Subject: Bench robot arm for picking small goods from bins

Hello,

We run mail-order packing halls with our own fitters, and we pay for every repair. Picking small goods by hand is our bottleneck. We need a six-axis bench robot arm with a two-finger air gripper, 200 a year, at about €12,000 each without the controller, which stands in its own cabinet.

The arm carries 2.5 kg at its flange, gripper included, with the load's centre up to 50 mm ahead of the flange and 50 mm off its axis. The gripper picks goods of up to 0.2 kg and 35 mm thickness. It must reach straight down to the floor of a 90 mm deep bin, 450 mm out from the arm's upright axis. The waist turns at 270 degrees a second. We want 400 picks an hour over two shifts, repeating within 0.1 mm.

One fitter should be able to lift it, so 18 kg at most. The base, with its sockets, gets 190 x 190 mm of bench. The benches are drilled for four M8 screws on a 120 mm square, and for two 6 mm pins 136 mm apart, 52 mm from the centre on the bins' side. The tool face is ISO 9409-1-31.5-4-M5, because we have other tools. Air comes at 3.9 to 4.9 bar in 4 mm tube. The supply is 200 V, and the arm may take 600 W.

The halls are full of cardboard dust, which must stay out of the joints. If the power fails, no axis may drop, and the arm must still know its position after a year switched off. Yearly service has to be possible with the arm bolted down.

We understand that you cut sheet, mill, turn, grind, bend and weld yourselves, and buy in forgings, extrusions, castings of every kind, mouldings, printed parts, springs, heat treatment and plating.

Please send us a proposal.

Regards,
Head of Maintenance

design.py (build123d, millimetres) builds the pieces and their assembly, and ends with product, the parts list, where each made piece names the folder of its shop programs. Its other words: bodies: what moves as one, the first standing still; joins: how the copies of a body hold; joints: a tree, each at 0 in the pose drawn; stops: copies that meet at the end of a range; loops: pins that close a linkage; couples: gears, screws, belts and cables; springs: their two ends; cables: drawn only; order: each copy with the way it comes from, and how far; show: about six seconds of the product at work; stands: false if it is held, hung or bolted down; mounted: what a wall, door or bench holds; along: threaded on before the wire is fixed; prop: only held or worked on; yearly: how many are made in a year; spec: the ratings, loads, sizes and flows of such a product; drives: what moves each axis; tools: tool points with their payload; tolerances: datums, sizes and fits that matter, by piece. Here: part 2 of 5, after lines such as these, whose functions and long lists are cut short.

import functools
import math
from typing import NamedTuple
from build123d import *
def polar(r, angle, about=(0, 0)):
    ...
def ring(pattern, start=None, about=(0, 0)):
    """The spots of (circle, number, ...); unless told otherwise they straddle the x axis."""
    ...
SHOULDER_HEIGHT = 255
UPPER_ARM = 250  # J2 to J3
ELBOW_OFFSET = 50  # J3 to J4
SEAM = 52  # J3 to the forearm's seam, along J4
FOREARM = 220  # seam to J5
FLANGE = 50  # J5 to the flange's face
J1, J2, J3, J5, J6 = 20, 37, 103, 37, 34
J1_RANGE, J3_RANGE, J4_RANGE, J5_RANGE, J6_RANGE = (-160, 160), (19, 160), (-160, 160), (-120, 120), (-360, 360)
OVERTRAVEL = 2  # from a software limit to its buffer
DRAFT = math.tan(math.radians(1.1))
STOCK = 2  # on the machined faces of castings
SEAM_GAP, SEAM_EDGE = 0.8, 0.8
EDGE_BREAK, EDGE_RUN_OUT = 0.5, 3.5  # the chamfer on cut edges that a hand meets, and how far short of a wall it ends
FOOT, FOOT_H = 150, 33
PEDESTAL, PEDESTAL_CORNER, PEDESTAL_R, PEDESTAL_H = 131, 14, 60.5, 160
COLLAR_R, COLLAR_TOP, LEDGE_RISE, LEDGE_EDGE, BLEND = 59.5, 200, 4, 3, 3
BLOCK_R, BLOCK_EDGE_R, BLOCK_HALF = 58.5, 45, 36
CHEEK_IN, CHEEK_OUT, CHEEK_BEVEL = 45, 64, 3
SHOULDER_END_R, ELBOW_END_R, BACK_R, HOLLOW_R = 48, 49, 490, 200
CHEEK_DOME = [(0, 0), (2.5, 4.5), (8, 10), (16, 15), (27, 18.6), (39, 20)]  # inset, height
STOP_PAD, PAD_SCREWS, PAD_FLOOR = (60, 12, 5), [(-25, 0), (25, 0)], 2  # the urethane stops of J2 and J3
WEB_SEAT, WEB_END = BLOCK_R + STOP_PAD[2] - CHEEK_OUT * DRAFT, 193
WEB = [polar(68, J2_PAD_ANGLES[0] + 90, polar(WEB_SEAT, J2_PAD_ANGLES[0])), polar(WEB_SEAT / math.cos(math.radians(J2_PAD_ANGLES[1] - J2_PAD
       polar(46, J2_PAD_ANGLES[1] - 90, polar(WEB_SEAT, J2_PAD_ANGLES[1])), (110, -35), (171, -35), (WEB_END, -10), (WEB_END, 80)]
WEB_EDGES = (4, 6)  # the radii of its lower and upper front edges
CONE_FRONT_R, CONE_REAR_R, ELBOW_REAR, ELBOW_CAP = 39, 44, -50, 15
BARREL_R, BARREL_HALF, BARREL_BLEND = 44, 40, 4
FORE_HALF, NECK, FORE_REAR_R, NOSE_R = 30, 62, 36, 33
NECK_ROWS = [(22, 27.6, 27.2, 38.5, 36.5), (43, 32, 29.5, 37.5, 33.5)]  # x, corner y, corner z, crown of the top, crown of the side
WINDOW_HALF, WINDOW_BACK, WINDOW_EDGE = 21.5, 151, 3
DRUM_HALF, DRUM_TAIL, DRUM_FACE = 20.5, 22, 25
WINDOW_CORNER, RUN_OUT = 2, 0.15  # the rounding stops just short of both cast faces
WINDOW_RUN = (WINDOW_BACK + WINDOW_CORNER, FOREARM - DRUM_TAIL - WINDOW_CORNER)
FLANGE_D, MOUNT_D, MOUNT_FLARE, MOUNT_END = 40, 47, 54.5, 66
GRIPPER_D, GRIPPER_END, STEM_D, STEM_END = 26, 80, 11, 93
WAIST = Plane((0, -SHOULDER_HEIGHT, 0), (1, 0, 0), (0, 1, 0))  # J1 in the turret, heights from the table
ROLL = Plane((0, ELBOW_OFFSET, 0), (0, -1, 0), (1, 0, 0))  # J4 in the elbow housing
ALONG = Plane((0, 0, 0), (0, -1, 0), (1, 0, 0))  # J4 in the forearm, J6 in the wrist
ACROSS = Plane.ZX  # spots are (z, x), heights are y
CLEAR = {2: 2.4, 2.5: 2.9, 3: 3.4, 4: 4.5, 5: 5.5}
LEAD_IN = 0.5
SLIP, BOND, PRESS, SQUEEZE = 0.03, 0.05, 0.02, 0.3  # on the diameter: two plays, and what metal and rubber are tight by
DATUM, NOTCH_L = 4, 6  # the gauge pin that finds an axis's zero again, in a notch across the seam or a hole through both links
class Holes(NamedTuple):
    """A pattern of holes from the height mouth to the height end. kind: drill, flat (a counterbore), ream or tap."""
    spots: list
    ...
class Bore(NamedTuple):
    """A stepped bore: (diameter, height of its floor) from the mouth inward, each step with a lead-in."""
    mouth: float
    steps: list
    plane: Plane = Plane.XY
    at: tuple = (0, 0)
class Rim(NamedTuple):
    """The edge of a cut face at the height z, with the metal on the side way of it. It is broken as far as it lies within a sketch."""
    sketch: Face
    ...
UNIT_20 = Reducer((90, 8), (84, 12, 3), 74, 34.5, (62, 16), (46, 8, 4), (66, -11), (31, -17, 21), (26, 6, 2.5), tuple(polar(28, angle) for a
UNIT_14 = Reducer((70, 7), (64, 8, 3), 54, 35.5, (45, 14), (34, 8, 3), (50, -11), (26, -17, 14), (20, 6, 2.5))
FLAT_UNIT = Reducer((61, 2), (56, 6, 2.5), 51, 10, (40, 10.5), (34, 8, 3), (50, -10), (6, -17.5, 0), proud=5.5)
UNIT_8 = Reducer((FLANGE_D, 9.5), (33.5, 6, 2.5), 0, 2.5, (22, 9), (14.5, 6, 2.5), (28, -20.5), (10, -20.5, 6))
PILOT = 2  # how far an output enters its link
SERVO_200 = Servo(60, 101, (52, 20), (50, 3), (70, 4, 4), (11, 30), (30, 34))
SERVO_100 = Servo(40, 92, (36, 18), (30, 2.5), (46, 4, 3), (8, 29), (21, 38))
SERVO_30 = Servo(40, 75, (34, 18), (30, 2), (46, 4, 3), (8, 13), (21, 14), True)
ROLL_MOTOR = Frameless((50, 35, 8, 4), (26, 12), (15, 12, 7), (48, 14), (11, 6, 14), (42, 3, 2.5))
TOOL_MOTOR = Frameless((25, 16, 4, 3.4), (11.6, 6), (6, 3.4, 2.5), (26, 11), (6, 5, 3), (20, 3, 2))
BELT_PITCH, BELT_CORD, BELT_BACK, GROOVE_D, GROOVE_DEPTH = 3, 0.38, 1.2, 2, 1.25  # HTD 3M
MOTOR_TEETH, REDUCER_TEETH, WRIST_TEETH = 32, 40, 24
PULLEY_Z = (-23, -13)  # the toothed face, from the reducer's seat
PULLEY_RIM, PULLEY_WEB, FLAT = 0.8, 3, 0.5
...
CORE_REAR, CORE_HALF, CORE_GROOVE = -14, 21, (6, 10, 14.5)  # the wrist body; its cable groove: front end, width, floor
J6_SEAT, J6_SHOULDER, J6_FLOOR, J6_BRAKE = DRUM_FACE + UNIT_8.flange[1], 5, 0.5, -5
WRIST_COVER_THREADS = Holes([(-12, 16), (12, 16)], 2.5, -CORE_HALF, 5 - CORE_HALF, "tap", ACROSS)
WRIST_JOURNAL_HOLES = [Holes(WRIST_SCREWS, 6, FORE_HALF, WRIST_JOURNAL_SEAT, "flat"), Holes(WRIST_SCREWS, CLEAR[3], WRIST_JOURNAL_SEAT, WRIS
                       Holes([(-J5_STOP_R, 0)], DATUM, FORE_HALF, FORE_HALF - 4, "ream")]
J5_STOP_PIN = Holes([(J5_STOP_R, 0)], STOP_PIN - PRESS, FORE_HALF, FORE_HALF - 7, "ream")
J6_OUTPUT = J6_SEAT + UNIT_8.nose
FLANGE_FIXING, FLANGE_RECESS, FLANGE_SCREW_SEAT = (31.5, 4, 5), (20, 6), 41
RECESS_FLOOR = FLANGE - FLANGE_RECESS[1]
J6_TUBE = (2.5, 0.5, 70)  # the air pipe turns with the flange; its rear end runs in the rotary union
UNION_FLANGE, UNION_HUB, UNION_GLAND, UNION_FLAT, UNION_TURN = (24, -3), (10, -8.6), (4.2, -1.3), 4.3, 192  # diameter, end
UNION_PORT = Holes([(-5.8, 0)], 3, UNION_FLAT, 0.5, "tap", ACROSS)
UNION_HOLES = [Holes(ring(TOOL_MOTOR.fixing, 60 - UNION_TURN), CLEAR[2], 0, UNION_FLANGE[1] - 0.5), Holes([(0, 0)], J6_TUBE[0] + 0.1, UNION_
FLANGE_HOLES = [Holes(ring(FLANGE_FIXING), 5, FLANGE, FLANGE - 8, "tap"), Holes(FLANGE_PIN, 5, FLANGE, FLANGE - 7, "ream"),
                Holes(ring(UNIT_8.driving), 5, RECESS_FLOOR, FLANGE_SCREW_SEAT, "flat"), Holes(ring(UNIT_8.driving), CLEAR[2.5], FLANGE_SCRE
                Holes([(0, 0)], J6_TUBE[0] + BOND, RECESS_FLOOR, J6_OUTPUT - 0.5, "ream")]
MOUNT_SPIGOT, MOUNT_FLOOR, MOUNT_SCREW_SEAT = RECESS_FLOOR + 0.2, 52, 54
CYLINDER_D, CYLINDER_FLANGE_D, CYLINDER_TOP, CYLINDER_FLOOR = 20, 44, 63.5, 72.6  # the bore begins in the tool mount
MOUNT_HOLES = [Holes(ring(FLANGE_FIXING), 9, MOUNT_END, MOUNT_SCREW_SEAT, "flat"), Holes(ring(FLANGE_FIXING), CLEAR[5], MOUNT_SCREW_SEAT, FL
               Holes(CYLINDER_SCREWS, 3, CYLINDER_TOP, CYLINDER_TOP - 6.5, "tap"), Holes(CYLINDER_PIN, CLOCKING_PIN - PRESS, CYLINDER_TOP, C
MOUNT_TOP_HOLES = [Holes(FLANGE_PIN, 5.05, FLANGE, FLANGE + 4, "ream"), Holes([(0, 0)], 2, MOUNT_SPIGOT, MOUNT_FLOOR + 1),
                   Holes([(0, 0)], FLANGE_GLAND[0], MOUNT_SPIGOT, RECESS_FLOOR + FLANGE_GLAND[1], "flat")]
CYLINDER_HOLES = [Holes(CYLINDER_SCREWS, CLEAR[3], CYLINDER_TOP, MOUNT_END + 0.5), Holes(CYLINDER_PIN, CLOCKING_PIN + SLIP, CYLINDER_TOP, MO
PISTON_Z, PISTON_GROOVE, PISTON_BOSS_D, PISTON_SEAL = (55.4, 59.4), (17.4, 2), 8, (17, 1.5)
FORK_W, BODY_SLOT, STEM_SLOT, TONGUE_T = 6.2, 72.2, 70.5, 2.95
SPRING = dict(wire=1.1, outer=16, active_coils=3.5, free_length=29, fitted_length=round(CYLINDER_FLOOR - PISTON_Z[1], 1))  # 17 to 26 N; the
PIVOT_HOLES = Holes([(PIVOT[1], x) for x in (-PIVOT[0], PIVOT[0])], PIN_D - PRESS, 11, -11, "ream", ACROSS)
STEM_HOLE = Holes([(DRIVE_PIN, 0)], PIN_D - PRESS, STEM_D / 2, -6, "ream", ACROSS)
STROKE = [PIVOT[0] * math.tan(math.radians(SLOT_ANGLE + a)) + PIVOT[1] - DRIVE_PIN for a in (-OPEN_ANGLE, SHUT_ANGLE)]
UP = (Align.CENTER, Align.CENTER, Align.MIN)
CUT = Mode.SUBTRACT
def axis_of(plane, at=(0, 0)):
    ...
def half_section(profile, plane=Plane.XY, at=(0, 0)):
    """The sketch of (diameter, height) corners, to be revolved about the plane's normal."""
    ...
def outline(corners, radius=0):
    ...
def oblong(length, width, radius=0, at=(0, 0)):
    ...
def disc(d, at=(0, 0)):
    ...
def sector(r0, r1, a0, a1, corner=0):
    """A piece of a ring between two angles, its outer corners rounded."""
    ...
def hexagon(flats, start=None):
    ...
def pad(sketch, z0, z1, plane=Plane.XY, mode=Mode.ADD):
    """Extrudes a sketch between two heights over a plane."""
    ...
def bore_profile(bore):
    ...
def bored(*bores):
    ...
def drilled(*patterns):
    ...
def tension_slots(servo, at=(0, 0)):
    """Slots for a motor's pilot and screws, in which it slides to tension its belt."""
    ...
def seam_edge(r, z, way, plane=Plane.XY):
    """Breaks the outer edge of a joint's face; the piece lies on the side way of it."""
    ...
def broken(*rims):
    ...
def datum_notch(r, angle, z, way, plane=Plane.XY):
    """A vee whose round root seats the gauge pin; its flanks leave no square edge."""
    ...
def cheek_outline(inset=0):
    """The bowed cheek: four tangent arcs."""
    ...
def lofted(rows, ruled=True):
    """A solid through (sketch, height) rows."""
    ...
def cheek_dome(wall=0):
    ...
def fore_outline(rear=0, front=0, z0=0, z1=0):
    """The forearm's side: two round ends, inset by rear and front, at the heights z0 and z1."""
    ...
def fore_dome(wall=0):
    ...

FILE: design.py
def neck_section(x, corner_y, corner_z, top, side):
    """Four arcs across the forearm: a circle at the seam, a rectangle where the covers begin."""
    corners = [(x, a * corner_y, b * corner_z) for a, b in ((1, -1), (1, 1), (-1, 1), (-1, -1), (1, -1))]
    crowns = [(x, top, 0), (x, 0, side), (x, -top, 0), (x, 0, -side)]
    return Wire([Edge.make_line(p, q) if top == corner_y else Edge.make_three_point_arc(p, c, q) for p, c, q in zip(corners, crowns, corners[1:])])


def pedestal_loft(wall=0):
    """From a rounded square on the foot to a circle under the turret."""
    half, corner, low, high = PEDESTAL / 2 - wall, PEDESTAL_CORNER - wall, [], []
    flat = half - corner
    for quarter in (Rot(0, 0, a) for a in (0, 90, 180, 270)):
        low += [quarter * Edge.make_line((half, -flat), (half, flat)), quarter * Edge.make_three_point_arc((half, flat), polar(corner, 45, (flat, flat)), (flat, half))]
        high += [quarter * Edge.make_three_point_arc(*(polar(PEDESTAL_R - wall, a) for a in turns)) for turns in ((-30, 0, 30), (30, 45, 60))]
    return Solid.make_loft([Pos(0, 0, FOOT_H) * Wire(low), Pos(0, 0, PEDESTAL_H) * Wire(high)], ruled=True)


def shoulder_block(wall=0, down=60):
    """The domed block: a crowned section swung over J2 and drawn down into the collar."""
    edge, half = BLOCK_EDGE_R - wall / 2, BLOCK_HALF - wall
    with BuildPart() as dome:
        with BuildSketch(Plane.XZ) as crown:
            with BuildLine():
                ThreePointArc((edge, -half), (BLOCK_R - wall, 0), (edge, half))
                Polyline((edge, half), (0, half), (0, -half), (edge, -half))
            make_face()
        revolve(axis=Axis.Z, revolution_arc=180)
        extrude([crown.sketch.face(), crown.sketch.face().mirror(Plane.YZ)], down, (0, -1, 0))
    return dome.part


# ---------------------------------------------------------------- castings: a skin, less a cored room, then machined
def foot_section(z):
    lean = (z + STOCK) * DRAFT
    return oblong(FOOT - 2 * lean, FOOT - 2 * lean, 2 - lean)


def hatch_boss(stock=0):
    top = HATCH_Z + HATCH[0] / 2 + 1
    return lofted([(oblong(HATCH[1] + 2 + 2 * lean, 50, at=(0, HATCH_Y - 25 + (stock + lean if stock else 0))), z) for z, lean in ((PANEL_TOP, (top - PANEL_TOP) * DRAFT), (top, 0))])


@functools.cache
def pedestal_skin():
    with BuildPart() as skin:
        add(lofted([(foot_section(z), z) for z in (0, FOOT_H)]))
        add(pedestal_loft())
        add(lofted([(oblong(2 * (PANEL_HALF + (PANEL_TOP - z) * DRAFT), 50, at=(0, PANEL_Y - 25)), z) for z in (FOOT_H - 1, PANEL_TOP)]))  # boss for the sockets
        add(hatch_boss())
    return skin.part


@functools.cache
def pedestal_room():
    with BuildPart() as room:
        add(pedestal_loft(WALL))
        split(bisect_by=Plane.XY.offset(DECK), keep=Keep.BOTTOM)
        fillet(room.edges().group_by(Axis.Z)[-1], 3)
        pad(oblong(PEDESTAL - 2 * WALL, PEDESTAL - 2 * WALL, PEDESTAL_CORNER - WALL), FOOT_ROOM_H, FOOT_H)
        pad(oblong(FOOT_ROOM - 1, FOOT_ROOM - 1, FOOT_ROOM_CORNER), -1, FOOT_ROOM_H)
        pad(oblong(*PANEL_OPENING, 8, (PANEL_Z, 0)), 30, FOOT / 2, ACROSS)
        pad(oblong(*HATCH_OPENING[:2], 6, (HATCH_OPENING[2], 0)), 30, FOOT / 2, ACROSS)
        pad(disc(J1_PAD_D), J1_SEAT, DECK, mode=CUT)
        pad(disc(15, EARTH_AT), EARTH_SEAT - STOCK, EARTH_SEAT + 12, mode=CUT)  # boss for the earth screw
    return room.part


def door_recess():
    return oblong(DOOR[0] + 11, DOOR[1] + 1, DOOR[2], (DRAWER_Z + 5, 0))


def drawer_section(play=0):
    """The drawer's slot, with the keyway that lets it in one way up."""
    height, width, corner = DRAWER_SLOT
    return (oblong(height - 2 * play, width - 2 * play, corner - play, (DRAWER_Z, 0)) + disc(DRAWER_KEEL[0] - 2 * play, DRAWER_KEEL[1])).face()


def j1_lugs(stock=0):
    more = math.degrees(stock / J1_STOP_WAY[0])
    return [sector(J1_STOP_WAY[0] + 2.3 - stock, DECK_STEP_D / 2 + stock, J1_STOP_ANGLE + a0 - more, J1_STOP_ANGLE + a1 + more) for a0, a1 in (J1_LUG, (-J1_LUG[1], -J1_LUG[0]))]


def j1_stop_way():
    return sector(J1_STOP_WAY[0] - 6, J1_STOP_WAY[1], J1_STOP_ANGLE - J1_LUG[0], J1_STOP_ANGLE + J1_LUG[0], 3.2)


def pedestal_rims():
    """Round the foot, the sockets' boss, the hatch's boss and the door's recess."""
    def rear(half, low, top, y):
        root = half + (top - low + WALL) * DRAFT
        return Rim(outline([(low - WALL, -root), (top, -half), (top, half), (low - WALL, root)]), y, -1, ACROSS, oblong(2 * (top - low - EDGE_RUN_OUT), FOOT, at=(top, 0)))
    return [Rim(foot_section(0), 0, 1), rear(PANEL_HALF, FOOT_H, PANEL_TOP, PANEL_Y), rear(HATCH[1] / 2 + 1, PANEL_TOP, HATCH_Z + HATCH[0] / 2 + 1, HATCH_Y),
            Rim(door_recess(), FOOT / 2 - DRAWER_Z * DRAFT, -1, ACROSS, hollow=True)]


def make_pedestal():
    with BuildPart() as pedestal:
        add(pedestal_skin())
        pad(disc(DECK_STEP_D), PEDESTAL_H, DECK_TOP)
        for lug in j1_lugs():
            pad(lug, DECK_TOP, J1_LUG_TOP)
        pad(j1_stop_way(), PEDESTAL_H, DECK_TOP, mode=CUT)
        add(pedestal_room(), mode=CUT)
        seam_edge(PEDESTAL_R, PEDESTAL_H, -1)
        datum_notch(COLLAR_R, 90, PEDESTAL_H, -1)
        pad(oblong(BOTTOM_PLATE + 1, BOTTOM_PLATE + 1, BOTTOM_CORNER + 0.5), 0, BOTTOM_SEAT, mode=CUT)
        pad(door_recess(), PANEL_Y, FOOT / 2, ACROSS, CUT)
        pad(drawer_section(), FOOT_ROOM / 2 - 3, PANEL_Y, ACROSS, CUT)
        broken(*pedestal_rims())
        bored(J1_BORE)
        drilled(FOOT_THREADS, FOOT_PINS, BOTTOM_THREADS, *EARTH_HOLES, DOOR_THREADS, PANEL_THREADS, HATCH_THREADS, J1_JACK_THREAD, J1_THREADS, J1_ACCESS)
    return pedestal.part


def boss(z0, z1):
    """A round boss on a joint's axis, drafted toward z1."""
    revolve(half_section([(0, z0), (BOSS_D + 4 * DRAFT * abs(z1 - z0), z0), (BOSS_D, z1), (0, z1)]), Axis.Z)


def ledge_blends():
    """The coves between the block's flats and the collar's sloping ledge."""
    coves = []
    for side in (-1, 1):
        sections = []
        for x in (1 - BLOCK_EDGE_R, -BLOCK_EDGE_R / 2, 0, BLOCK_EDGE_R / 2, BLOCK_EDGE_R - 1):
            fall = LEDGE_RISE * (math.hypot(x, BLOCK_HALF + BLEND) - BLOCK_HALF + 2) / (COLLAR_R - BLOCK_HALF + 1)
            at = lambda up, out: (x, COLLAR_TOP + LEDGE_RISE - fall - SHOULDER_HEIGHT + up, side * (BLOCK_HALF + out))
            sections.append(Wire([Edge.make_three_point_arc(at(BLEND, -0.1), at(0.35 * BLEND, 0.35 * BLEND), at(0, BLEND)),
                                  *Wire.make_polygon([at(0, BLEND), at(-1, -1), at(BLEND, -0.1)], close=False).edges()]))
        coves.append(Solid.make_loft(sections))
    return coves


@functools.cache
def turret_skin():
    collar = half_section([(0, TURRET_BORE.mouth), (2 * COLLAR_R, TURRET_BORE.mouth), (2 * COLLAR_R, COLLAR_TOP), (2 * BLOCK_HALF - 2, COLLAR_TOP + LEDGE_RISE), (0, COLLAR_TOP + LEDGE_RISE)], WAIST)
    with BuildPart() as skin:
        add(shoulder_block())
        revolve(collar.fillet_2d(LEDGE_EDGE, collar.vertices().group_by(Axis.X)[-1].sort_by(Axis.Y)[-1:]), axis_of(WAIST))
        add(ledge_blends())
        boss(BLOCK_HALF - 1, BARREL_HALF)
    return skin.part


@functools.cache
def turret_room():
    root, top = WALL - BLOCK_HALF, J2_OUTPUT + HUB_WALL + 1.5
    hub = [(0, root), (TURRET_HUB_D + 2 * TURRET_HUB_ROOT, root), (TURRET_HUB_D, root + TURRET_HUB_ROOT), (TURRET_HUB_D, top), (0, top)]
    with BuildPart() as room:
        add(shoulder_block(WALL, SHOULDER_HEIGHT - COLLAR_TOP - 1))
        pad(oblong(WAIST_SPIGOT_D - 6, 2 * (BLOCK_HALF - WALL) - 2, 29), WAIST_SPIGOT, COLLAR_TOP + 2, WAIST)
        revolve(half_section(hub), Axis.Z, mode=CUT)
        for side in (-1, 1):  # where the J2 stop pads land
            pad(oblong(20, 40, at=(side * (BLOCK_THICK[0] + 10), BLOCK_THICK[1] - 20)), -BLOCK_HALF, BLOCK_HALF, mode=CUT)
    return room.part


def make_turret():
    with BuildPart() as turret:
        add(turret_skin())
        add(turret_room(), mode=CUT)
        bored(TURRET_BORE, J2_BORE, JOURNAL_SEAT)
        pad(disc(BOND_SEAT_D), J2_OUTPUT + HUB_WALL, 0, mode=CUT)
        seam_edge(COLLAR_R, TURRET_BORE.mouth, 1, WAIST)
        datum_notch(COLLAR_R, 180, TURRET_BORE.mouth, 1, WAIST)
        drilled(TURRET_THREADS, TURRET_DOWEL, *J2_HOLES, J2_EARTH, J2_PROBED, JOURNAL_THREADS, J2_DATUM)
    return turret.part


def web_ends(inset):
    return Face(outline(WEB, 9).outer_wire().offset_2d(-inset))


def arm_draft(z):
    """How far the upper arm's wall has leant in from its parting at the left cover."""
    return (z + CHEEK_OUT) * DRAFT


def bevel_inset(z):
    """A cheek's inner edge is bevelled: it blends into the web, and passes the collar while the J2 stop gives."""
    return arm_draft(CHEEK_IN) + (arm_draft(-CHEEK_IN - CHEEK_BEVEL) - arm_draft(CHEEK_IN)) * (z - CHEEK_IN) / CHEEK_BEVEL


def cheek_plate(stock=0):
    return lofted([(cheek_outline(max(arm_draft(-z), bevel_inset(z))), z) for z in (CHEEK_IN - stock, CHEEK_IN + CHEEK_BEVEL, CHEEK_OUT + stock)])


def stop_rib(z):
    root, tip, half = WEB_END - WEB_WALL, UPPER_ARM - RIB_TIP - (z + CHEEK_IN) * DRAFT, RIB_HALF - z * DRAFT
    return outline([(root, -half), (tip, -half), (tip, half), (root, half)])


@functools.cache
def upper_arm_skin():
    with BuildPart() as keep:
        add(lofted([(cheek_outline(bevel_inset(z)), -z) for z in (CHEEK_OUT, CHEEK_IN)]))
        add(lofted([(web_ends(arm_draft(z)), z) for z in (-CHEEK_IN - CHEEK_BEVEL - 1, CHEEK_IN)]))
    with BuildPart() as skin:
        add(lofted([(cheek_outline(arm_draft(z)), z) for z in (-CHEEK_OUT, CHEEK_IN)]))
        add(keep.part, mode=Mode.INTERSECT)
        for radius, corner in zip(WEB_EDGES, (WEB[2], WEB[4])):
            fillet(skin.edges().filter_by(lambda e: e.bounding_box().size.Z > 2 * CHEEK_IN and e.center().Y < WEB[5][1] - 3).sort_by_distance(corner)[0], radius)
        add(lofted([(stop_rib(z), z) for z in (-CHEEK_IN, CHEEK_IN)]))
        revolve(half_section([(0, -CHEEK_IN), (2 * SHOULDER_END_R - 5, -CHEEK_IN), (2 * SHOULDER_END_R - 7, J2_HUB), (0, J2_HUB)]), Axis.Z)
    return skin.part


@functools.cache
def web_room():
    """The hollow of the web, in which the J2 and J3 motors lie, between the bosses of its screws."""
    inset = arm_draft(CHEEK_IN) + WEB_WALL
    with BuildSketch() as room:
        add(cheek_outline(inset))
        add(web_ends(inset), mode=Mode.INTERSECT)
        with Locations(WEB_BOLTS + WEB_DOWELS + [WEB_CORNER_BOSS]):
            Circle(WEB_BOSS_D / 2, mode=CUT)
        with Locations((HOSE_GLAND_X, HOSE_GLAND_SEAT)):  # depth for the hose gland's thread
            Rectangle(28, 11, mode=CUT)
    return room.sketch.face()


def motor_pads():
    return [oblong(servo.square, servo.square, 10.2, at) for servo, at in ((SERVO_200, J2_MOTOR), (SERVO_100, J3_MOTOR))]


def make_upper_arm():
    with BuildPart() as arm:
        add(upper_arm_skin())
        pad(web_room(), -WEB_FLOOR, CHEEK_IN, mode=CUT)
        for face in motor_pads():
            pad(face, -WEB_FLOOR, -CHEEK_IN)
        pad(cheek_outline(RIM), -CHEEK_OUT, -TRAY, mode=CUT)
        pad(disc(J2_FLANGE_ROOM), -CHEEK_OUT, -TRAY, mode=CUT)
        pad(tension_slots(SERVO_200, J2_MOTOR), -TRAY, -CHEEK_IN, mode=CUT)
        pad(tension_slots(SERVO_100, J3_MOTOR), -TRAY, -CHEEK_IN, mode=CUT)
        bored(*ARM_BORES)
        drilled(*ARM_LEFT_HOLES, *ARM_RIGHT_HOLES, *ARM_BACK_HOLES, *PAD_THREADS)
    return arm.part


@functools.cache
def cheek_tray():
    with BuildPart() as tray:
        add(lofted([(cheek_outline(CAST_RIM + 2 * (CHEEK_OUT - z) * DRAFT), z) for z in (CHEEK_FLOOR, CHEEK_OUT)]))
        for at in ((0, 0), ELBOW_AT):  # the floor is thicker round the bearings
            revolve(half_section([(0, CHEEK_FLOOR), (106, CHEEK_FLOOR), (92, CHEEK_BOSS_CAST), (0, CHEEK_BOSS_CAST)], at=at), axis_of(Plane.XY, at), mode=CUT)
        ear = clip_ear(BUNDLE_D)
        add(lofted([(oblong(CLIP_W + 2 * lean, ear + CLIP_W + 2 * lean, 4, (CHEEK_CLIP[0], CHEEK_CLIP[1] - ear / 2)), z) for lean, z in ((1, CHEEK_FLOOR), (0, CHEEK_CLIP_SEAT))]), mode=CUT)
    return tray.part


def motor_window():
    """The J2 and J3 motors come out through it, with the cheek and the harness in place."""
    with BuildSketch() as window:
        for servo, at in ((SERVO_200, J2_MOTOR), (SERVO_100, J3_MOTOR)):
            add(oblong(servo.square + 2 * TENSION, servo.square + 2 * TENSION, 8.2, at))
        add(oblong(SERVO_100.square, SERVO_100.square + 2 * TENSION, at=(J3_MOTOR[0] - SERVO_100.square / 2, J3_MOTOR[1])))
    return window.sketch.face()


def coupling_seat():
    (x, y0), (_, y1) = ARM_COUPLING_THREADS.spots
    return oblong(COUPLING_L + 2, y0 - y1 + 12, 6.5, (x, (y0 + y1) / 2))


def make_right_cheek():
    with BuildPart() as cheek:
        add(cheek_plate())
        add(cheek_tray(), mode=CUT)
        pad(cheek_outline(RIM), CHEEK_OUT - LIP[1] - 1, CHEEK_OUT, mode=CUT)  # milled for the cover's lip
        pad(motor_window(), CHEEK_IN, TRAY, mode=CUT)
        pad(coupling_seat(), CHEEK_SEAT, CHEEK_BOSS_CAST, mode=CUT)
        for seat in CHEEK_BORES:
            pad(disc(HOUSING_FLANGE[0] + 2, seat.at), CHEEK_BOSS, CHEEK_BOSS_CAST, mode=CUT)
        bored(*CHEEK_BORES)
        drilled(*CHEEK_HOLES, CHEEK_SPOTS, CLIP_THREAD)
    return cheek.part


def elbow_lugs(z):
    """The bar across the barrel whose two undersides meet the pads on the web's rib."""
    lean, rear, front = abs(z) * DRAFT, 180 + J3_RANGE[0] - OVERTRAVEL, 180 + J3_RANGE[1] + OVERTRAVEL
    under = lambda x, angle: (x, x * math.tan(math.radians(angle)) + (RIB_HALF + STOP_PAD[2] + lean) / abs(math.cos(math.radians(angle))))
    x0, x1, top = J3_LUG_REAR + lean, SEAM - SEAM_EDGE - lean, ELBOW_OFFSET - CONE_REAR_R - 2 - lean
    return outline([under(x0, rear), under(-30, rear), under(30, front), under(x1, front), (x1, 20), (ELBOW_REAR + 1 + lean, 20), (ELBOW_REAR + 1 + lean, top), (x0, top)])


def guide_pad(stock=0):
    (x, y), (length, width, _) = GUIDE_AT, GUIDE_FOOT
    rows = [(z, (width / 2 - abs(z)) * DRAFT) for z in (-width / 2, 0, width / 2)]
    return lofted([(oblong(length + 2 + 2 * lean, 14, at=(x, y - 7 + (stock + lean if stock else 0))), z) for z, lean in rows])

@functools.cache
def elbow_skin():
    lean = 2 * BARREL_HALF * DRAFT
    with BuildPart() as skin:
        revolve(half_section([(0, ELBOW_REAR), (2 * CONE_REAR_R, ELBOW_REAR), (2 * CONE_FRONT_R, SEAM), (0, SEAM)], ROLL), axis_of(ROLL))
        revolve(half_section([(0, -BARREL_HALF), (2 * BARREL_R - lean, -BARREL_HALF), (2 * BARREL_R, 0), (2 * BARREL_R - lean, BARREL_HALF), (0, BARREL_HALF)]), Axis.Z)
        fillet(skin.edges().filter_by(GeomType.BSPLINE), BARREL_BLEND)
        add(guide_pad())
        boss(5 - BARREL_HALF, J3_BOSS)
        add(lofted([(elbow_lugs(z), z) for z in (-J3_LUG_HALF, 0, J3_LUG_HALF)]))
    return skin.part


@functools.cache
def elbow_room():
    with BuildPart() as room:
        pad(disc(2 * (BARREL_R - WALL)), J3_OUTPUT + HUB_WALL + 1.5, BARREL_HALF - 8)
        fillet(room.edges().filter_by(GeomType.CIRCLE), 3)
    return room.part


def elbow_rims():
    """Round the rear face as far as the stop lug, round the journal's face as far as the cone, and at both ends of the hose guide's pad."""
    length, width = GUIDE_FOOT[0] + 2, GUIDE_FOOT[1]
    return [Rim(disc(2 * CONE_REAR_R), ELBOW_REAR, 1, ROLL, sector(CONE_REAR_R - WALL, CONE_REAR_R + WALL, 30, 330)),
            Rim(disc(2 * (BARREL_R - BARREL_HALF * DRAFT)), BARREL_HALF, -1, within=sector(BARREL_R - WALL, BARREL_R + WALL, -208, 40)),
            *(Rim(oblong(width, length, at=(0, GUIDE_AT[0])), GUIDE_AT[1], -1, ACROSS, oblong(width / 2, 2 * length, at=(side * width / 2, GUIDE_AT[0]))) for side in (-1, 1))]


def make_elbow_housing():
    with BuildPart() as elbow:
        add(elbow_skin())
        add(elbow_room(), mode=CUT)
        pad(disc(2 * BARREL_R), BARREL_HALF, CONE_REAR_R, mode=CUT)
        bored(J4_ROOM, J4_BORE, J3_BORE, JOURNAL_SEAT)
        pad(disc(BOND_SEAT_D), J3_OUTPUT + HUB_WALL, 0, mode=CUT)
        seam_edge(CONE_FRONT_R, SEAM, -1, ROLL)
        datum_notch(CONE_FRONT_R, -J4_STOP_ANGLE, SEAM, -1, ROLL)
        broken(*elbow_rims())
        drilled(*J3_HOLES, J3_EARTH, J3_PROBED, ELBOW_POST, JOURNAL_THREADS, J3_DATUM, J4_THREADS, J4_STOP, CAP_THREADS, GUIDE_THREADS)
    return elbow.part


@functools.cache
def forearm_skin():
    """With stock on each side, from which the covers' seats are milled."""
    half, corner = FORE_HALF + STOCK, CONE_FRONT_R * math.sqrt(0.5)
    rows = [(SEAM_GAP, corner, corner, CONE_FRONT_R, CONE_FRONT_R), *NECK_ROWS, (NECK, FORE_REAR_R, half, FORE_REAR_R, half)]
    with BuildPart() as skin:
        pad(Face(fore_outline()), -half, half)
        split(bisect_by=Plane.YZ.offset(NECK))
        add(Solid.make_loft([neck_section(*row) for row in rows]))
    return skin.part


def cover_seat():
    """What the cutter clears for a forearm cover: round behind it, and running out ahead."""
    r, far = FORE_REAR_R + LIP_GAP, FOREARM + 2 * NOSE_R
    a, b = (polar(r, angle, (NECK, 0)) for angle in (135, 225))
    return Face(Wire([Edge.make_three_point_arc(a, (NECK - r, 0), b), *Wire.make_polygon([b, (b[0] + 30, b[1] - 30), (far, b[1] - 30), (far, a[1] + 30), (a[0] + 30, a[1] + 30), a], close=False).edges()]))


@functools.cache
def forearm_room():
    with BuildPart() as room:
        add(ALONG.location * lofted([(oblong(depth, width, corner), x) for x, depth, width, corner in FORE_ROOM]))
        pad(disc(FORE_PAD_D), J4_OUTPUT, J4_OUTPUT + HUB_WALL, ALONG, CUT)
        pad(disc(FORE_POST_BOSS[0], FORE_POST.spots[0]), -FORE_HALF, FORE_POST_BOSS[1], mode=CUT)
        pad(oblong(2 * WINDOW_HALF, 130, 2, (0, WINDOW_BACK + 65)), -50, 50, ACROSS)  # the fork
    return room.part


def stop_groove():
    swing = J4_BUFFER_SWING - math.degrees((J4_GROOVE[0] - J4_BUFFER[0]) / 2 / J4_STOP_R)
    with BuildSketch() as groove:
        SlotArc(Edge.make_three_point_arc(*(polar(J4_STOP_R, J4_STOP_ANGLE + angle) for angle in (-swing, 0, swing))), J4_GROOVE[0])
    return groove.sketch.face()


def fore_top(x):
    return FORE_REAR_R + (NOSE_R - FORE_REAR_R) * (x - NECK) / (FOREARM - NECK)


def window_rounding():
    """What a corner-rounding cutter takes off the window's upper edges, from its back to the drum's tail."""
    (x0, x1), half = WINDOW_RUN, WINDOW_HALF - WINDOW_CORNER
    slope = Vector(x1 - x0, fore_top(x1) - fore_top(x0))
    tip = Plane(((x0 + x1) / 2, fore_top((x0 + x1) / 2) - WINDOW_EDGE + RUN_OUT), slope, (-slope.Y, slope.X, 0))
    swept = lambda r: oblong(x1 - x0 + 2 * (r - RUN_OUT), 2 * (half + r - RUN_OUT), r)
    with BuildPart() as cut:
        pad(swept(WINDOW_CORNER), -0.01, WINDOW_EDGE, tip)
        pad(swept(WINDOW_CORNER + WINDOW_EDGE + 1), WINDOW_EDGE, WINDOW_EDGE + 1, tip)
        fillet([edge for face in cut.faces() for wire in face.inner_wires() for edge in wire.edges()], WINDOW_EDGE)
    return cut.part


def forearm_rims(side):
    """Round a cover's seat, and round the inner face of that tine, from the window's rounding to its back."""
    plan, far, back = Face(fore_outline()), FOREARM + 2 * NOSE_R, WINDOW_BACK + 2 * EDGE_RUN_OUT
    tine = outline([(back, -NECK), (far, -NECK), (far, NECK), (WINDOW_RUN[1], NECK), (WINDOW_RUN[1], 0), (back, 0)])
    return [Rim(plan, side * FORE_HALF, -side, within=oblong(far - NECK, 2 * NECK, at=((far + NECK) / 2, 0))), Rim(plan, side * WINDOW_HALF, side, within=tine)]


def neck_edge(side):
    """Points of the edge that a cover's seat leaves on the neck, each with the way to the seat's middle."""
    ways = [Vector(polar(1, angle)) for angle in range(-35, 36, 7)]
    hits = lambda way: forearm_skin().find_intersection_points(Axis(Vector(NECK, 0) - way * (FORE_REAR_R + LIP_GAP), (0, 0, 1)))
    return [(max((point for point, _ in hits(way)), key=lambda point: side * point.Z), way) for way in ways]


def neck_chamfer(side):
    up = Vector(0, 0, side)
    return Solid.make_loft([Wire.make_polygon([at + (way * a + up * b) * EDGE_BREAK for a, b in ((-2, 1), (1, -2), (1, 1))]) for at, way in neck_edge(side)])


def make_forearm():
    with BuildPart() as forearm:
        add(forearm_skin())
        add(forearm_room(), mode=CUT)
        for side, (x, length, depth) in ((-1, LEFT_OPENING), (1, RIGHT_OPENING)):
            pad(cover_seat(), side * FORE_HALF, side * CONE_REAR_R, mode=CUT)
            pad(oblong(length, depth, OPENING_CORNER, (x, 0)), side * 22, side * FORE_HALF, mode=CUT)
            broken(*forearm_rims(side))
            add(neck_chamfer(side), mode=CUT)
        pad(stop_groove(), SEAM_GAP, J4_GROOVE[1], ALONG, CUT)
        add(window_rounding(), mode=CUT)
        seam_edge(CONE_FRONT_R, SEAM_GAP, 1, ALONG)
        datum_notch(CONE_FRONT_R, -J4_STOP_ANGLE, SEAM_GAP, 1, ALONG)
        bored(FORE_BORE, J5_BORE, J5_SUPPORT)
        drilled(FORE_HOLES, FORE_POST, *FORE_LEFT_HOLES, *FORE_RIGHT_HOLES)
    return forearm.part


# ---------------------------------------------------------------- moulded and printed covers; their screws lie on the left, at the rear and underneath
INSERT = (4, 4)  # hole and length of an M3 heat-set insert
DOME_TOP = CHEEK_OUT + CHEEK_DOME[-1][1] + 1


def tapered(d, at, z0, z1):
    """A pillar or core pin that widens by the draft from z0 to z1."""
    return Solid.revolve(half_section([(0, z0), (d, z0), (d + 2 * DRAFT * abs(z1 - z0), z1), (0, z1)], at=at), 360, axis_of(Plane.XY, at))


def screw_wells():
    return [tapered(6, at, 2 - CHEEK_OUT, -DOME_TOP) for at in LEFT_COVER_SCREWS]


def cheek_cover(pillars, d, foot):
    """A dome with a lip that enters the cheek's rim, and pillars that reach down to its floor."""
    inset = RIM + LIP_GAP
    with BuildPart() as hollow:
        add(cheek_dome(COVER_WALL))
        pad(cheek_outline(), CHEEK_OUT - LIP[1], CHEEK_OUT)
        add(lofted([(cheek_outline(inset + LIP[0] + (z - CHEEK_OUT) * DRAFT), z) for z in (CHEEK_OUT - LIP[1], DOME_TOP)]), mode=Mode.INTERSECT)
        add([tapered(d, at, foot, DOME_TOP) for at in pillars], mode=CUT)
    with BuildPart() as cover:
        add(cheek_dome())
        pad(cheek_outline(inset), CHEEK_OUT - LIP[1], CHEEK_OUT)
        add(hollow.part, mode=CUT)
        add([tapered(d - 0.6, at, foot, CHEEK_OUT) for at in pillars])
    return cover.part


def make_right_arm_cover():
    with BuildPart() as cover:
        add(cheek_cover(RIGHT_COVER_SCREWS, PILLAR_D - 1, CHEEK_SEAT))
        drilled(Holes(RIGHT_COVER_SCREWS, INSERT[0], CHEEK_SEAT, CHEEK_SEAT + INSERT[1] + 1, "flat"))
        add([tapered(INSERT[0] - 1.2, at, CHEEK_OUT + rise, CHEEK_SEAT) for at, rise in zip(RIGHT_COVER_SCREWS, (13, 11, 11))], mode=CUT)  # cored, to lessen the dome's sink
    return cover.part


def make_left_arm_cover():
    with BuildPart() as cover:
        add(cheek_cover(LEFT_COVER_SCREWS, PILLAR_D - 0.4, TRAY).mirror(Plane.XY))
        pad(disc(J2_FLANGE_ROOM + 1), -CHEEK_OUT, -TRAY, mode=CUT)  # no lip beside the J2 reducer
        add(screw_wells(), mode=CUT)
        drilled(Holes(LEFT_COVER_SCREWS, CLEAR[3], -CHEEK_OUT, -TRAY))
    return cover.part


@functools.cache
def forearm_cover():
    """Its rim ends in a square land, which stands where the seat's chamfer begins."""
    within = lambda inset: Face(fore_outline().offset_2d(-inset, Kind.INTERSECTION))
    with BuildPart() as hollow:
        add(fore_dome(COVER_WALL - 0.2))
        pad(within(COVER_WALL), 0, 2 * FORE_HALF, mode=Mode.INTERSECT)
        for at in TIE_SCREWS:
            pad(disc(PILLAR_D, at), 0, 2 * FORE_HALF, mode=CUT)
    with BuildPart() as cover:
        add(fore_dome())
        pad(within(EDGE_BREAK), 0, 2 * FORE_HALF, mode=Mode.INTERSECT)
        add(hollow.part, mode=CUT)
    return cover.part


def make_right_forearm_cover():
    (d, gap), at = J5_MOTOR_RELIEF, (J5_MOTOR, 0)
    floor = SERVO_30.length - FORE_HALF + gap
    with BuildPart() as cover:
        add(forearm_cover())
        revolve(half_section([(0, floor), (d, floor), (d + 2 * COVER_WALL, floor - COVER_WALL), (0, floor - COVER_WALL)], at=at), axis_of(Plane.XY, at), mode=CUT)
        drilled(Holes(TIE_SCREWS, INSERT[0], FORE_HALF, FORE_HALF + 9, "flat"))
    return cover.part


def make_left_forearm_cover():
    with BuildPart() as cover:
        add(forearm_cover().mirror(Plane.XY))
        drilled(Holes(TIE_SCREWS, 6, -2 * FORE_HALF, -TIE_SEAT, "flat"), Holes(TIE_SCREWS, CLEAR[3], -TIE_SEAT, -FORE_HALF))
    return cover.part


def cap_section(wall):
    r, height = CONE_REAR_R - wall, ELBOW_CAP - wall
    with BuildSketch(Plane.XZ) as section:
        with BuildLine():
            EllipticalCenterArc((0, 0), r, height, start_angle=0, arc_size=90)
            Polyline((0, height), (0, 0), (r, 0))
        make_face()
    return section.sketch


def make_elbow_cover():
    """Its rim lies on z = 0 and its crown looks up."""
    lip = J4_ROOM.steps[0][0] - 2 * LIP_GAP
    screws = [(x, -y) for x, y in CAP_THREADS.spots]
    with BuildPart() as hollow:
        revolve(cap_section(COVER_WALL), Axis.Z)
        pad(disc(lip - 2 * LIP[0]), 0, ELBOW_CAP, mode=Mode.INTERSECT)
        pad(disc(lip - 2 * LIP[0]), -LIP[1], 0)
    with BuildPart() as cover:
        revolve(cap_section(0), Axis.Z)
        pad(disc(lip), -LIP[1], 0)
        add(hollow.part, mode=CUT)
        drilled(Holes(screws, 6.2, ELBOW_CAP, 2.5, "flat"), Holes(screws, CLEAR[3], 2.5, 0))
    return cover.part


def make_wrist_cover():
    """The drum between the tines. Its tail carries the forearm's top face on to the window."""
    core = CORE_HALF + 0.5
    with BuildPart() as cover:
        with BuildSketch():
            Circle(NOSE_R)
            add(Rot(0, 0, J5) * oblong(DRUM_TAIL + WINDOW_EDGE, NOSE_R, WINDOW_EDGE, ((WINDOW_EDGE - DRUM_TAIL) / 2, NOSE_R / 2)))
            with Locations((DRUM_FACE - 2, 0)):
                Rectangle(NOSE_R, 3 * NOSE_R, align=(Align.MIN, Align.CENTER), mode=CUT)
        extrude(amount=DRUM_HALF, both=True)
        pad(outline([(CORE_REAR - 0.3, -CORE_HALF), (NOSE_R, -CORE_HALF), (NOSE_R, core), (CORE_REAR - 0.3, core)]), -DRUM_HALF, DRUM_HALF, mode=CUT)
        with BuildSketch():  # room for brake, encoder and leads
            Circle(NOSE_R - 1.6)
            Rectangle(NOSE_R, 2 * CORE_HALF - 2, align=(Align.MAX, Align.CENTER), mode=Mode.INTERSECT)
        extrude(amount=DRUM_HALF - 1.6, both=True, mode=CUT)
        pad(disc(FLAT_UNIT.output[0] + 1), -DRUM_HALF, DRUM_HALF, mode=CUT)
        drilled(Holes(WRIST_COVER_THREADS.spots, 5.2, -NOSE_R, -CORE_HALF - 2, "flat", ACROSS), Holes(WRIST_COVER_THREADS.spots, CLEAR[2.5], -NOSE_R, -CORE_HALF, "drill", ACROSS))
    return cover.part


def make_battery_drawer():
    """Draws the battery board out at the back of the foot, with the arm bolted down, until a screw under its tail meets the wall."""
    front, (thick, length, reach) = PANEL_Y + PLATE, DRAWER_PULL
    with BuildPart() as drawer:
        pad(drawer_section(DRAWER_PLAY), DRAWER_END, PANEL_Y, ACROSS)
        pad(oblong(BOARD[0] + 1, 2 * PANEL_Y), DRAWER_FLOOR, FOOT_H, mode=CUT)
        pad(oblong(DOOR[1], 2 * (1 - DRAWER_END), at=(0, DRAWER_END)), DRAWER_Z, FOOT_H, mode=CUT)  # passes under the J1 motor
        pad(oblong(*DOOR, (DRAWER_Z, 0)), PANEL_Y, front, ACROSS)
        pad(oblong(thick, length, 1, (DRAWER_Z, 0)), front, front + reach, ACROSS)
        pad(oblong(thick + 2, length + 2, 2, (DRAWER_Z, 0)), front + reach - 1.5, front + reach, ACROSS)  # bead for the fingertips
        for at in (*BOARD_POSTS, DRAWER_STOP):
            pad(disc(PILLAR_D - 1.2, at), DRAWER_FLOOR, BOARD_Z)
        drilled(Holes([*BOARD_POSTS, DRAWER_STOP], INSERT[0], BOARD_Z, DRAWER_UNDER), Holes(DOOR_THREADS.spots, CLEAR[3], front, PANEL_Y, "drill", ACROSS))
    return drawer.part


def make_hose_holder():
    """Closes the forearm behind the window. The hose's end gland passes through its ledge into a captive nut."""
    (x, y), top, half, nut = HOSE_END, FORE_ROOM[-1][1] / 2 - 1.1, FORE_ROOM[-1][2] / 2 - 1.1, GLAND_NUT[0] + 0.4
    with BuildPart() as holder:
        pad(oblong(2 * top, 2 * half, 4), WINDOW_BACK - 12, WINDOW_BACK, ALONG)
        for at in (-12, 12):  # crush ribs take up the casting's tolerance
            pad(outline([(at - 0.8, -half), (at - 0.2, -half - 1.1), (at + 0.2, -half - 1.1), (at + 0.8, -half), (at + 0.8, half), (at + 0.2, half + 1.1), (at - 0.2, half + 1.1), (at - 0.8, half)]), WINDOW_BACK - 10, WINDOW_BACK - 3, ALONG)
        pad(oblong(34, 2 * half - 6, 3), WINDOW_BACK - 12, WINDOW_BACK - 3, ALONG, CUT)
        pad(outline([(WINDOW_BACK - 1, y - 16), (x + 3.5, y - 16), (x + 4.5, y - 11), (x + 9, y - 5), (x + 9, y), (WINDOW_BACK - 1, y)]), -half, half)
        pad(disc(12.4, (0, x)), y - END_GLAND[3] - 0.5, y, ACROSS, CUT)
        pad(Pos(0, x) * hexagon(nut) + oblong(nut, nut, at=(0, x + nut / 2)), y - HOSE_LEDGE - GLAND_NUT[1] - 0.3, y - HOSE_LEDGE, ACROSS, CUT)
        pad(oblong(4, 8, at=(x, AIR_PORT[1] + 2)), -2, half, mode=CUT)  # the air tube's way to the right tine
        drilled(Holes(TIE_SCREWS[2:], CLEAR[3], half, -half))
    return holder.part


def make_hose_guide():
    """An eye that opens like a trumpet at both ends, in which the hose slides along x. Its foot lies on y = 0."""
    (length, width, thick), (bore, d) = GUIDE_FOOT, GUIDE_EYE
    with BuildPart() as guide:
        pad(oblong(width, length, 2), 0, thick, ACROSS)
        pad(disc(d, (d / 2, 0)) + oblong(d / 2, d, at=(d / 4, 0)), -length / 2, length / 2, Plane.YZ)
        with BuildSketch(Plane((0, d / 2, 0))):
            with BuildLine():
                ThreePointArc((-length / 2, d / 2 - 2), (0, bore / 2), (length / 2, d / 2 - 2))
                Polyline((length / 2, d / 2 - 2), (length / 2, 0), (-length / 2, 0), (-length / 2, d / 2 - 2))
            make_face()
        revolve(axis=Axis((0, d / 2, 0), (1, 0, 0)), mode=CUT)
        drilled(Holes([(z, 0) for z, _ in GUIDE_THREADS.spots], CLEAR[4], thick, 0, "drill", ACROSS))
    return guide.part


def make_j5_stop_guard():
    """Shuts the J5 stop and its pin's track in. The J6 leads and the air tube run over it and down its throat into the journal."""
    bore, d, end = GUARD_THROAT
    plan = lambda wall, rear: (disc(GUARD_D - 2 * wall) + oblong(-rear, GUARD_W - 2 * wall, at=(rear / 2, 0))).face()
    with BuildPart() as hollow:
        pad(plan(GUARD_WALL, GUARD_FOOT + CLIP_W / 2), 0, GUARD_H - GUARD_WALL)
        chamfer(hollow.edges().group_by(Axis.Z)[-1].filter_by(GeomType.CIRCLE), 1)
        pad(disc(WRIST_BEARING[1] + 2), 0, 0.7)  # clear of the journal
        pad(disc(d), 0, GUARD_H, mode=CUT)
    with BuildPart() as guard:
        pad(plan(0, GUARD_FOOT - CLIP_W / 2), 0, GUARD_H)
        chamfer(guard.edges().group_by(Axis.Z)[-1].filter_by(GeomType.CIRCLE), 1.7)
        pad(disc(d), end, 0)
        add(hollow.part, mode=CUT)
        revolve(half_section([(0, end), (bore, end), *bell_mouth(bore, GUARD_H - 3, 1)[1:], (0, GUARD_H)]), Axis.Z, mode=CUT)
        drilled(Holes([(x - FOREARM, y) for x, y in GUARD_THREADS.spots], CLEAR[3], GUARD_H, 0), Holes([(-J5_STOP_R, 0)], DATUM + 0.6, GUARD_H, J5_STOP_T))
    return guard.part


def make_harness_collar():
    """Caps the waist plate's boss and the J1 tube's edge. A tie closes its four fingers on the bundle, so J1 twists it below and J2 above."""
    (root, tip), boss, neck = COLLAR_FINGERS, WAIST_BOSS_D + 0.2, BUNDLE_D + 2 * COLLAR_WALL
    with BuildPart() as collar:
        revolve(turned([(boss + 2 * COLLAR_WALL, -COLLAR_SKIRT), (boss + 2 * COLLAR_WALL, root), (neck, root), (neck, tip - 1.5), (neck + 1.6, tip - 1.5), (neck + 1.6, tip)],
                       [(boss + 2 * LEAD_IN, -COLLAR_SKIRT), (boss, LEAD_IN - COLLAR_SKIRT), (boss, 0), (TUBE_END_BORE, 0), (BUNDLE_D, root), *bell_mouth(BUNDLE_D, tip - 3, 1)[1:]]), Axis.Z)
        pad(Rot(0, 0, 45) * (oblong(boss, 2.5) + oblong(2.5, boss)), root, tip, mode=CUT)
    return collar.part


# ---------------------------------------------------------------- turned pieces: (diameter, height) profiles, outside and inside
def spigot(d, tip, root):
    """A shaft's end with its lead-in, from the tip to the shoulder."""
    return [(d - 2 * LEAD_IN, tip), (d, tip + math.copysign(LEAD_IN, root - tip)), (d, root)]


def turned(outside, inside):
    return half_section(outside + inside[::-1])


def plain_bore(d, z0, z1):
    return [(d + 2 * LEAD_IN, z0), (d, z0 + LEAD_IN), (d, z1 - LEAD_IN), (d + 2 * LEAD_IN, z1)]


def bell_mouth(d, z, way):
    """A lip that opens like a trumpet over 3 mm, for looms to bend on."""
    return [(d + wider, z + way * along) for wider, along in ((0, 0), (0, 1), (0.6, 2), (2, 2.7), (4, 3))]


PULLEY_D = 2 * (pitch_r(REDUCER_TEETH) - BELT_CORD)
ROLL_SHAFT_END, TOOL_SHAFT_END = (face - motor.brake[1] - motor.encoder[1] + 0.5 for face, motor in ((CAN_END, ROLL_MOTOR), (J6_BRAKE, TOOL_MOTOR)))
TOOL_SHAFT_SHOULDER = J6_SEAT + UNIT_8.shaft[1]
WAIST_PLATE = ([(WAIST_D, J1_DOG_END), (WAIST_D, WAIST_TOP), *spigot(WAIST_SPIGOT_D - SLIP, WAIST_SPIGOT, WAIST_TOP)[::-1], *spigot(WAIST_BOSS_D, WAIST_BOSS, WAIST_SPIGOT)[::-1]], bore_profile(WAIST_BORE))
REDUCER_PULLEY = ([(PULLEY_D, z) for z in PULLEY_Z],
                  [(31, PULLEY_Z[0]), (31, UNIT_20.shaft[1] - PULLEY_WEB), *bore_profile(Bore(PULLEY_Z[1], [(UNIT_20.shaft[0], UNIT_20.shaft[1]), (UNIT_20.shaft[2], UNIT_20.shaft[1] - PULLEY_WEB)]))[::-1]])
JOURNAL = ([*spigot(JOURNAL_PILOT[0] - SLIP, JOURNAL_PILOT[1], 0), (JOURNAL_FLANGE[0], 0), JOURNAL_FLANGE, (JOURNAL_SHOULDER[0], JOURNAL_FLANGE[1]), JOURNAL_SHOULDER,
            *spigot(SUPPORT_BEARING[0] + PRESS / 2, JOURNAL_END, JOURNAL_SHOULDER[1])[::-1]],
           [(JOURNAL_BORE + 10, JOURNAL_PILOT[1]), (JOURNAL_BORE, 1), (JOURNAL_BORE, JOURNAL_END - 4), (JOURNAL_BORE + 6, JOURNAL_END)])
BEARING_HOUSING = ([*spigot(*HOUSING_SLEEVE, CHEEK_BOSS), (HOUSING_FLANGE[0], CHEEK_BOSS), HOUSING_FLANGE], plain_bore(SUPPORT_BEARING[1] + SLIP, HOUSING_SLEEVE[1], HOUSING_FLANGE[1]))
WRIST_JOURNAL = ([*spigot(FLAT_UNIT.output[0] - SLIP, WRIST_JOURNAL_FACE, DRUM_HALF + 0.5), *spigot(WRIST_BEARING[0] + PRESS / 2, DRUM_HALF + 0.5, FORE_HALF - WRIST_JOURNAL_LIP[1]),
                  (WRIST_JOURNAL_LIP[0], FORE_HALF - WRIST_JOURNAL_LIP[1]), (WRIST_JOURNAL_LIP[0], FORE_HALF)], plain_bore(WRIST_JOURNAL_BORE, WRIST_JOURNAL_FACE, FORE_HALF))
ROLL_HOUSING = ([*spigot(CAN_D, CAN_END, CAN_FLANGE), (UNIT_14.flange[0], CAN_FLANGE), (UNIT_14.flange[0], -UNIT_14.flange[1])],
                bore_profile(Bore(-UNIT_14.flange[1], [(ROLL_MOTOR.stator[0] + BOND, CAN_SHOULDER), (48, CAN_FLOOR), (ROLL_BEARING[1] + SLIP, CAN_FLOOR - ROLL_BEARING[2]), (21, CAN_END)]))[::-1])
ROLL_SHAFT = ([*spigot(ROLL_MOTOR.shaft[0] - BOND, ROLL_SHAFT_END, CAN_END), (ROLL_MOTOR.shaft[0] + PRESS / 2, CAN_END + 1), (ROLL_MOTOR.shaft[0] + PRESS / 2, ROLL_HUB), (ROLL_MOTOR.rotor[0] - BOND, ROLL_HUB),
               (ROLL_MOTOR.rotor[0] - BOND, UNIT_14.shaft[1]), *spigot(UNIT_14.shaft[2] - SLIP, UNIT_14.shaft[1] + ROLL_SPIGOT, UNIT_14.shaft[1])[::-1]],
              [(ROLL_MOTOR.shaft[1], z) for z in (ROLL_SHAFT_END, UNIT_14.shaft[1] + ROLL_SPIGOT)])
TOOL_SHAFT = ([*spigot(TOOL_MOTOR.shaft[0] - BOND, TOOL_SHAFT_END, J6_BRAKE), (TOOL_MOTOR.shaft[0] + PRESS / 5, J6_BRAKE + 1), (TOOL_MOTOR.shaft[0] + PRESS / 5, J6_FLOOR), (7.5, J6_FLOOR), (7.5, J6_FLOOR + 2),
               (TOOL_MOTOR.rotor[0] - BOND, J6_FLOOR + 2), (TOOL_MOTOR.rotor[0] - BOND, TOOL_SHAFT_SHOULDER - 2), (9, TOOL_SHAFT_SHOULDER - 2), (9, TOOL_SHAFT_SHOULDER),
               *spigot(UNIT_8.shaft[2] - SLIP, TOOL_SHAFT_SHOULDER + 8, TOOL_SHAFT_SHOULDER)[::-1]], [(TOOL_MOTOR.shaft[1], z) for z in (TOOL_SHAFT_END, TOOL_SHAFT_SHOULDER + 8)])
TUBE_BUSH = ([*spigot(BUSH_D - BOND, J4_OUTPUT + 0.5, J4_OUTPUT + HUB_WALL), (BUSH_D + 2, J4_OUTPUT + HUB_WALL), (BUSH_D + 2, J4_TUBE_FRONT + 3)],
             [*plain_bore(J4_TUBE[0] + BOND, J4_OUTPUT + 0.5, 0)[:2], (J4_TUBE[0] + BOND, J4_TUBE_FRONT), *bell_mouth(TUBE_LIP, J4_TUBE_FRONT, 1)])
TUBE_STEADY = ([(ROLL_MOTOR.encoder[2] + 3, -3), (ROLL_MOTOR.encoder[2] + 3, 0), *spigot(ROLL_MOTOR.encoder[2] + 4 * PRESS, 4.5, 0)[::-1]],
               [*bell_mouth(TUBE_LIP, 0, -1)[::-1], (J4_TUBE[0] + 0.15, 0), *plain_bore(J4_TUBE[0] + 0.15, 0, 4.5)[2:]])

ROTARY_UNION = ([*spigot(*UNION_HUB, UNION_FLANGE[1]), UNION_FLANGE, (UNION_FLANGE[0], 0)], [(0, UNION_HUB[1]), (0, UNION_GLAND[1]), UNION_GLAND, (UNION_GLAND[0], 0)])
TOOL_FLANGE = ([(FLANGE_D, J6_OUTPUT - PILOT), *spigot(FLANGE_D, FLANGE, 0)[1::-1]],
               [*bore_profile(Bore(J6_OUTPUT - PILOT, [(UNIT_8.output[0], J6_OUTPUT)])), (0, J6_OUTPUT), (0, RECESS_FLOOR), *bore_profile(Bore(FLANGE, [(FLANGE_RECESS[0], RECESS_FLOOR)]))[::-1]])
TOOL_MOUNT = ([*spigot(FLANGE_RECESS[0] - SLIP, MOUNT_SPIGOT, FLANGE), (FLANGE_D - 1, FLANGE), (MOUNT_D, MOUNT_FLARE), *spigot(MOUNT_D, MOUNT_END, 0)[1::-1]],
              [(0, MOUNT_SPIGOT), (0, MOUNT_FLOOR), (CYLINDER_D, MOUNT_FLOOR), (CYLINDER_D, CYLINDER_TOP - 0.8), (CYLINDER_D + 0.6, CYLINDER_TOP), (CYLINDER_FLANGE_D, CYLINDER_TOP), (CYLINDER_FLANGE_D, MOUNT_END)])
GRIPPER_BODY = ([*spigot(CYLINDER_FLANGE_D - SLIP, CYLINDER_TOP, MOUNT_END), (GRIPPER_D, MOUNT_END), (GRIPPER_D, GRIPPER_END - 1), (GRIPPER_D - 2, GRIPPER_END)],
                [(CYLINDER_D + 1, CYLINDER_TOP), (SPRING["outer"] + 1, CYLINDER_TOP + 2), (SPRING["outer"] + 1, CYLINDER_FLOOR), (STEM_D, CYLINDER_FLOOR), (STEM_D, GRIPPER_END)])
PISTON_TOP = MOUNT_FLOOR - STROKE[0]
PISTON = ([(PISTON_BOSS_D, PISTON_TOP), (PISTON_BOSS_D, PISTON_Z[0]), (CYLINDER_D - 0.15, PISTON_Z[0]), (CYLINDER_D - 0.15, PISTON_Z[1]), *spigot(STEM_D - 0.06, STEM_END, PISTON_Z[1])[::-1]], [(0, PISTON_TOP), (0, STEM_END)])
AIR_NOTCH = (2, 1)  # lets the air past the piston's stop: width, depth


def j1_dog():
    """The block under the waist plate whose flanks come to lie flat on the shoe's tooth."""
    half = 180 - J1_RANGE[1] - OVERTRAVEL - SHOE_TOOTH
    return sector(UNIT_20.output[0] / 2, WAIST_D / 2 + 2, J1_STOP_ANGLE - 90 - half, J1_STOP_ANGLE - 90 + half)


def make_waist_plate():
    with BuildPart() as plate:
        revolve(turned(*WAIST_PLATE), Axis.Z)
        pad(disc(WAIST_D + 1) - j1_dog(), J1_DOG_END, WAIST_UNDER, mode=CUT)
        drilled(*WAIST_HOLES, WAIST_COUNTERBORES)
    return plate.part


def belt_grooves(teeth):
    root = pitch_r(teeth) - BELT_CORD - GROOVE_DEPTH
    with BuildSketch() as grooves:
        with PolarLocations(root + 2, teeth):
            SlotOverall(4, GROOVE_D)
    return grooves.sketch


def make_reducer_pulley():
    with BuildPart() as pulley:
        revolve(turned(*REDUCER_PULLEY), Axis.Z)
        pad(belt_grooves(REDUCER_TEETH), *PULLEY_Z, mode=CUT)
        with Locations(ring(UNIT_20.driven)):
            Hole(CLEAR[UNIT_20.driven[2]] / 2)
    return pulley.part


def make_journal():
    with BuildPart() as journal:
        revolve(turned(*JOURNAL), Axis.Z)
        drilled(*JOURNAL_HOLES)
    return journal.part


def make_bearing_housing():
    with BuildPart() as housing:
        revolve(turned(*BEARING_HOUSING), Axis.Z)
        drilled(*HOUSING_HOLES)
    return housing.part


def make_wrist_journal():
    with BuildPart() as journal:
        revolve(turned(*WRIST_JOURNAL), Axis.Z)
        drilled(*WRIST_JOURNAL_HOLES, J5_STOP_PIN)
    return journal.part


def make_j4_motor_housing():
    with BuildPart() as housing:
        revolve(turned(*ROLL_HOUSING), Axis.Z)
        drilled(*CAN_HOLES)
    return housing.part


def shaft_flat(motor):
    """What a rotor shaft loses to the flat that drives its brake disc, encoder ring or wave generator."""
    return oblong(motor.shaft[0], 2, at=(0, motor.shaft[2] + 1))


def make_j4_rotor_shaft():
    with BuildPart() as shaft:
        revolve(turned(*ROLL_SHAFT), Axis.Z)
        pad(shaft_flat(ROLL_MOTOR), ROLL_SHAFT_END, CAN_END, mode=CUT)
        with Locations(ring(UNIT_14.driven)):
            Hole(CLEAR[2.5] / 2)
    return shaft.part


def make_j6_rotor_shaft():
    with BuildPart() as shaft:
        revolve(turned(*TOOL_SHAFT), Axis.Z)
        pad(shaft_flat(TOOL_MOTOR), TOOL_SHAFT_END, J6_BRAKE, mode=CUT)
        pad(shaft_flat(TOOL_MOTOR), TOOL_SHAFT_SHOULDER, J6_SEAT, mode=CUT)
    return shaft.part


def make_tube_bush():
    with BuildPart() as bush:
        revolve(turned(*TUBE_BUSH), Axis.Z)
    return bush.part


def tube(d, wall, length):
    with BuildPart() as pipe:
        Cylinder(d / 2, length, align=UP)
        Hole(d / 2 - wall)
    return pipe.part


def make_j1_cable_tube():
    return tube(*J1_TUBE)


def make_j4_cable_tube():
    return tube(*J4_TUBE)


def make_j6_air_guide():
    return tube(*J6_TUBE)


def make_return_spring():
    """The sleeve that the coil fills."""
    return tube(SPRING["outer"], SPRING["wire"], SPRING["fitted_length"])


def make_tube_steady():
    """The plain bearing of the J4 tube's rear end, in the encoder's rear wall."""
    with BuildPart() as steady:
        revolve(turned(*TUBE_STEADY), Axis.Z)
    return steady.part


def make_rotary_union():
    """It seats on the J6 encoder, whose rear wall shuts the O-ring in."""
    with BuildPart() as union:
        revolve(turned(*ROTARY_UNION), Axis.Z)
        pad(oblong(UNION_HUB[0], 2, at=(0, UNION_FLAT + 1)), UNION_HUB[1], UNION_FLANGE[1], mode=CUT)
        drilled(*UNION_HOLES, UNION_PORT)
    return union.part


def make_tool_flange():
    with BuildPart() as flange:
        revolve(turned(*TOOL_FLANGE), Axis.Z)
        drilled(*FLANGE_HOLES)
    return flange.part


def make_tool_mount():
    with BuildPart() as mount:
        revolve(turned(*TOOL_MOUNT), Axis.Z)
        drilled(*MOUNT_HOLES, *MOUNT_TOP_HOLES)
    return mount.part


def make_gripper_cylinder():
    with BuildPart() as body:
        revolve(turned(*GRIPPER_BODY), Axis.Z)
        pad(oblong(2 * GRIPPER_D, FORK_W), BODY_SLOT, GRIPPER_END, mode=CUT)
        drilled(PIVOT_HOLES, *CYLINDER_HOLES)
    return body.part


def make_piston():
    middle = sum(PISTON_Z) / 2
    with BuildPart() as piston:
        revolve(turned(*PISTON), Axis.Z)
        pad(disc(CYLINDER_D) - disc(PISTON_GROOVE[0]), middle - PISTON_GROOVE[1] / 2, middle + PISTON_GROOVE[1] / 2, mode=CUT)
        pad(oblong(2 * STEM_D, FORK_W), STEM_SLOT, STEM_END, mode=CUT)
        pad(oblong(AIR_NOTCH[0], CYLINDER_D), PISTON_TOP, PISTON_TOP + AIR_NOTCH[1], mode=CUT)
        drilled(STEM_HOLE)
    return piston.part


# ---------------------------------------------------------------- milled pieces
def cable_groove():
    return oblong(30, CORE_GROOVE[1], 3.5, (CORE_GROOVE[0] - 15, 0))
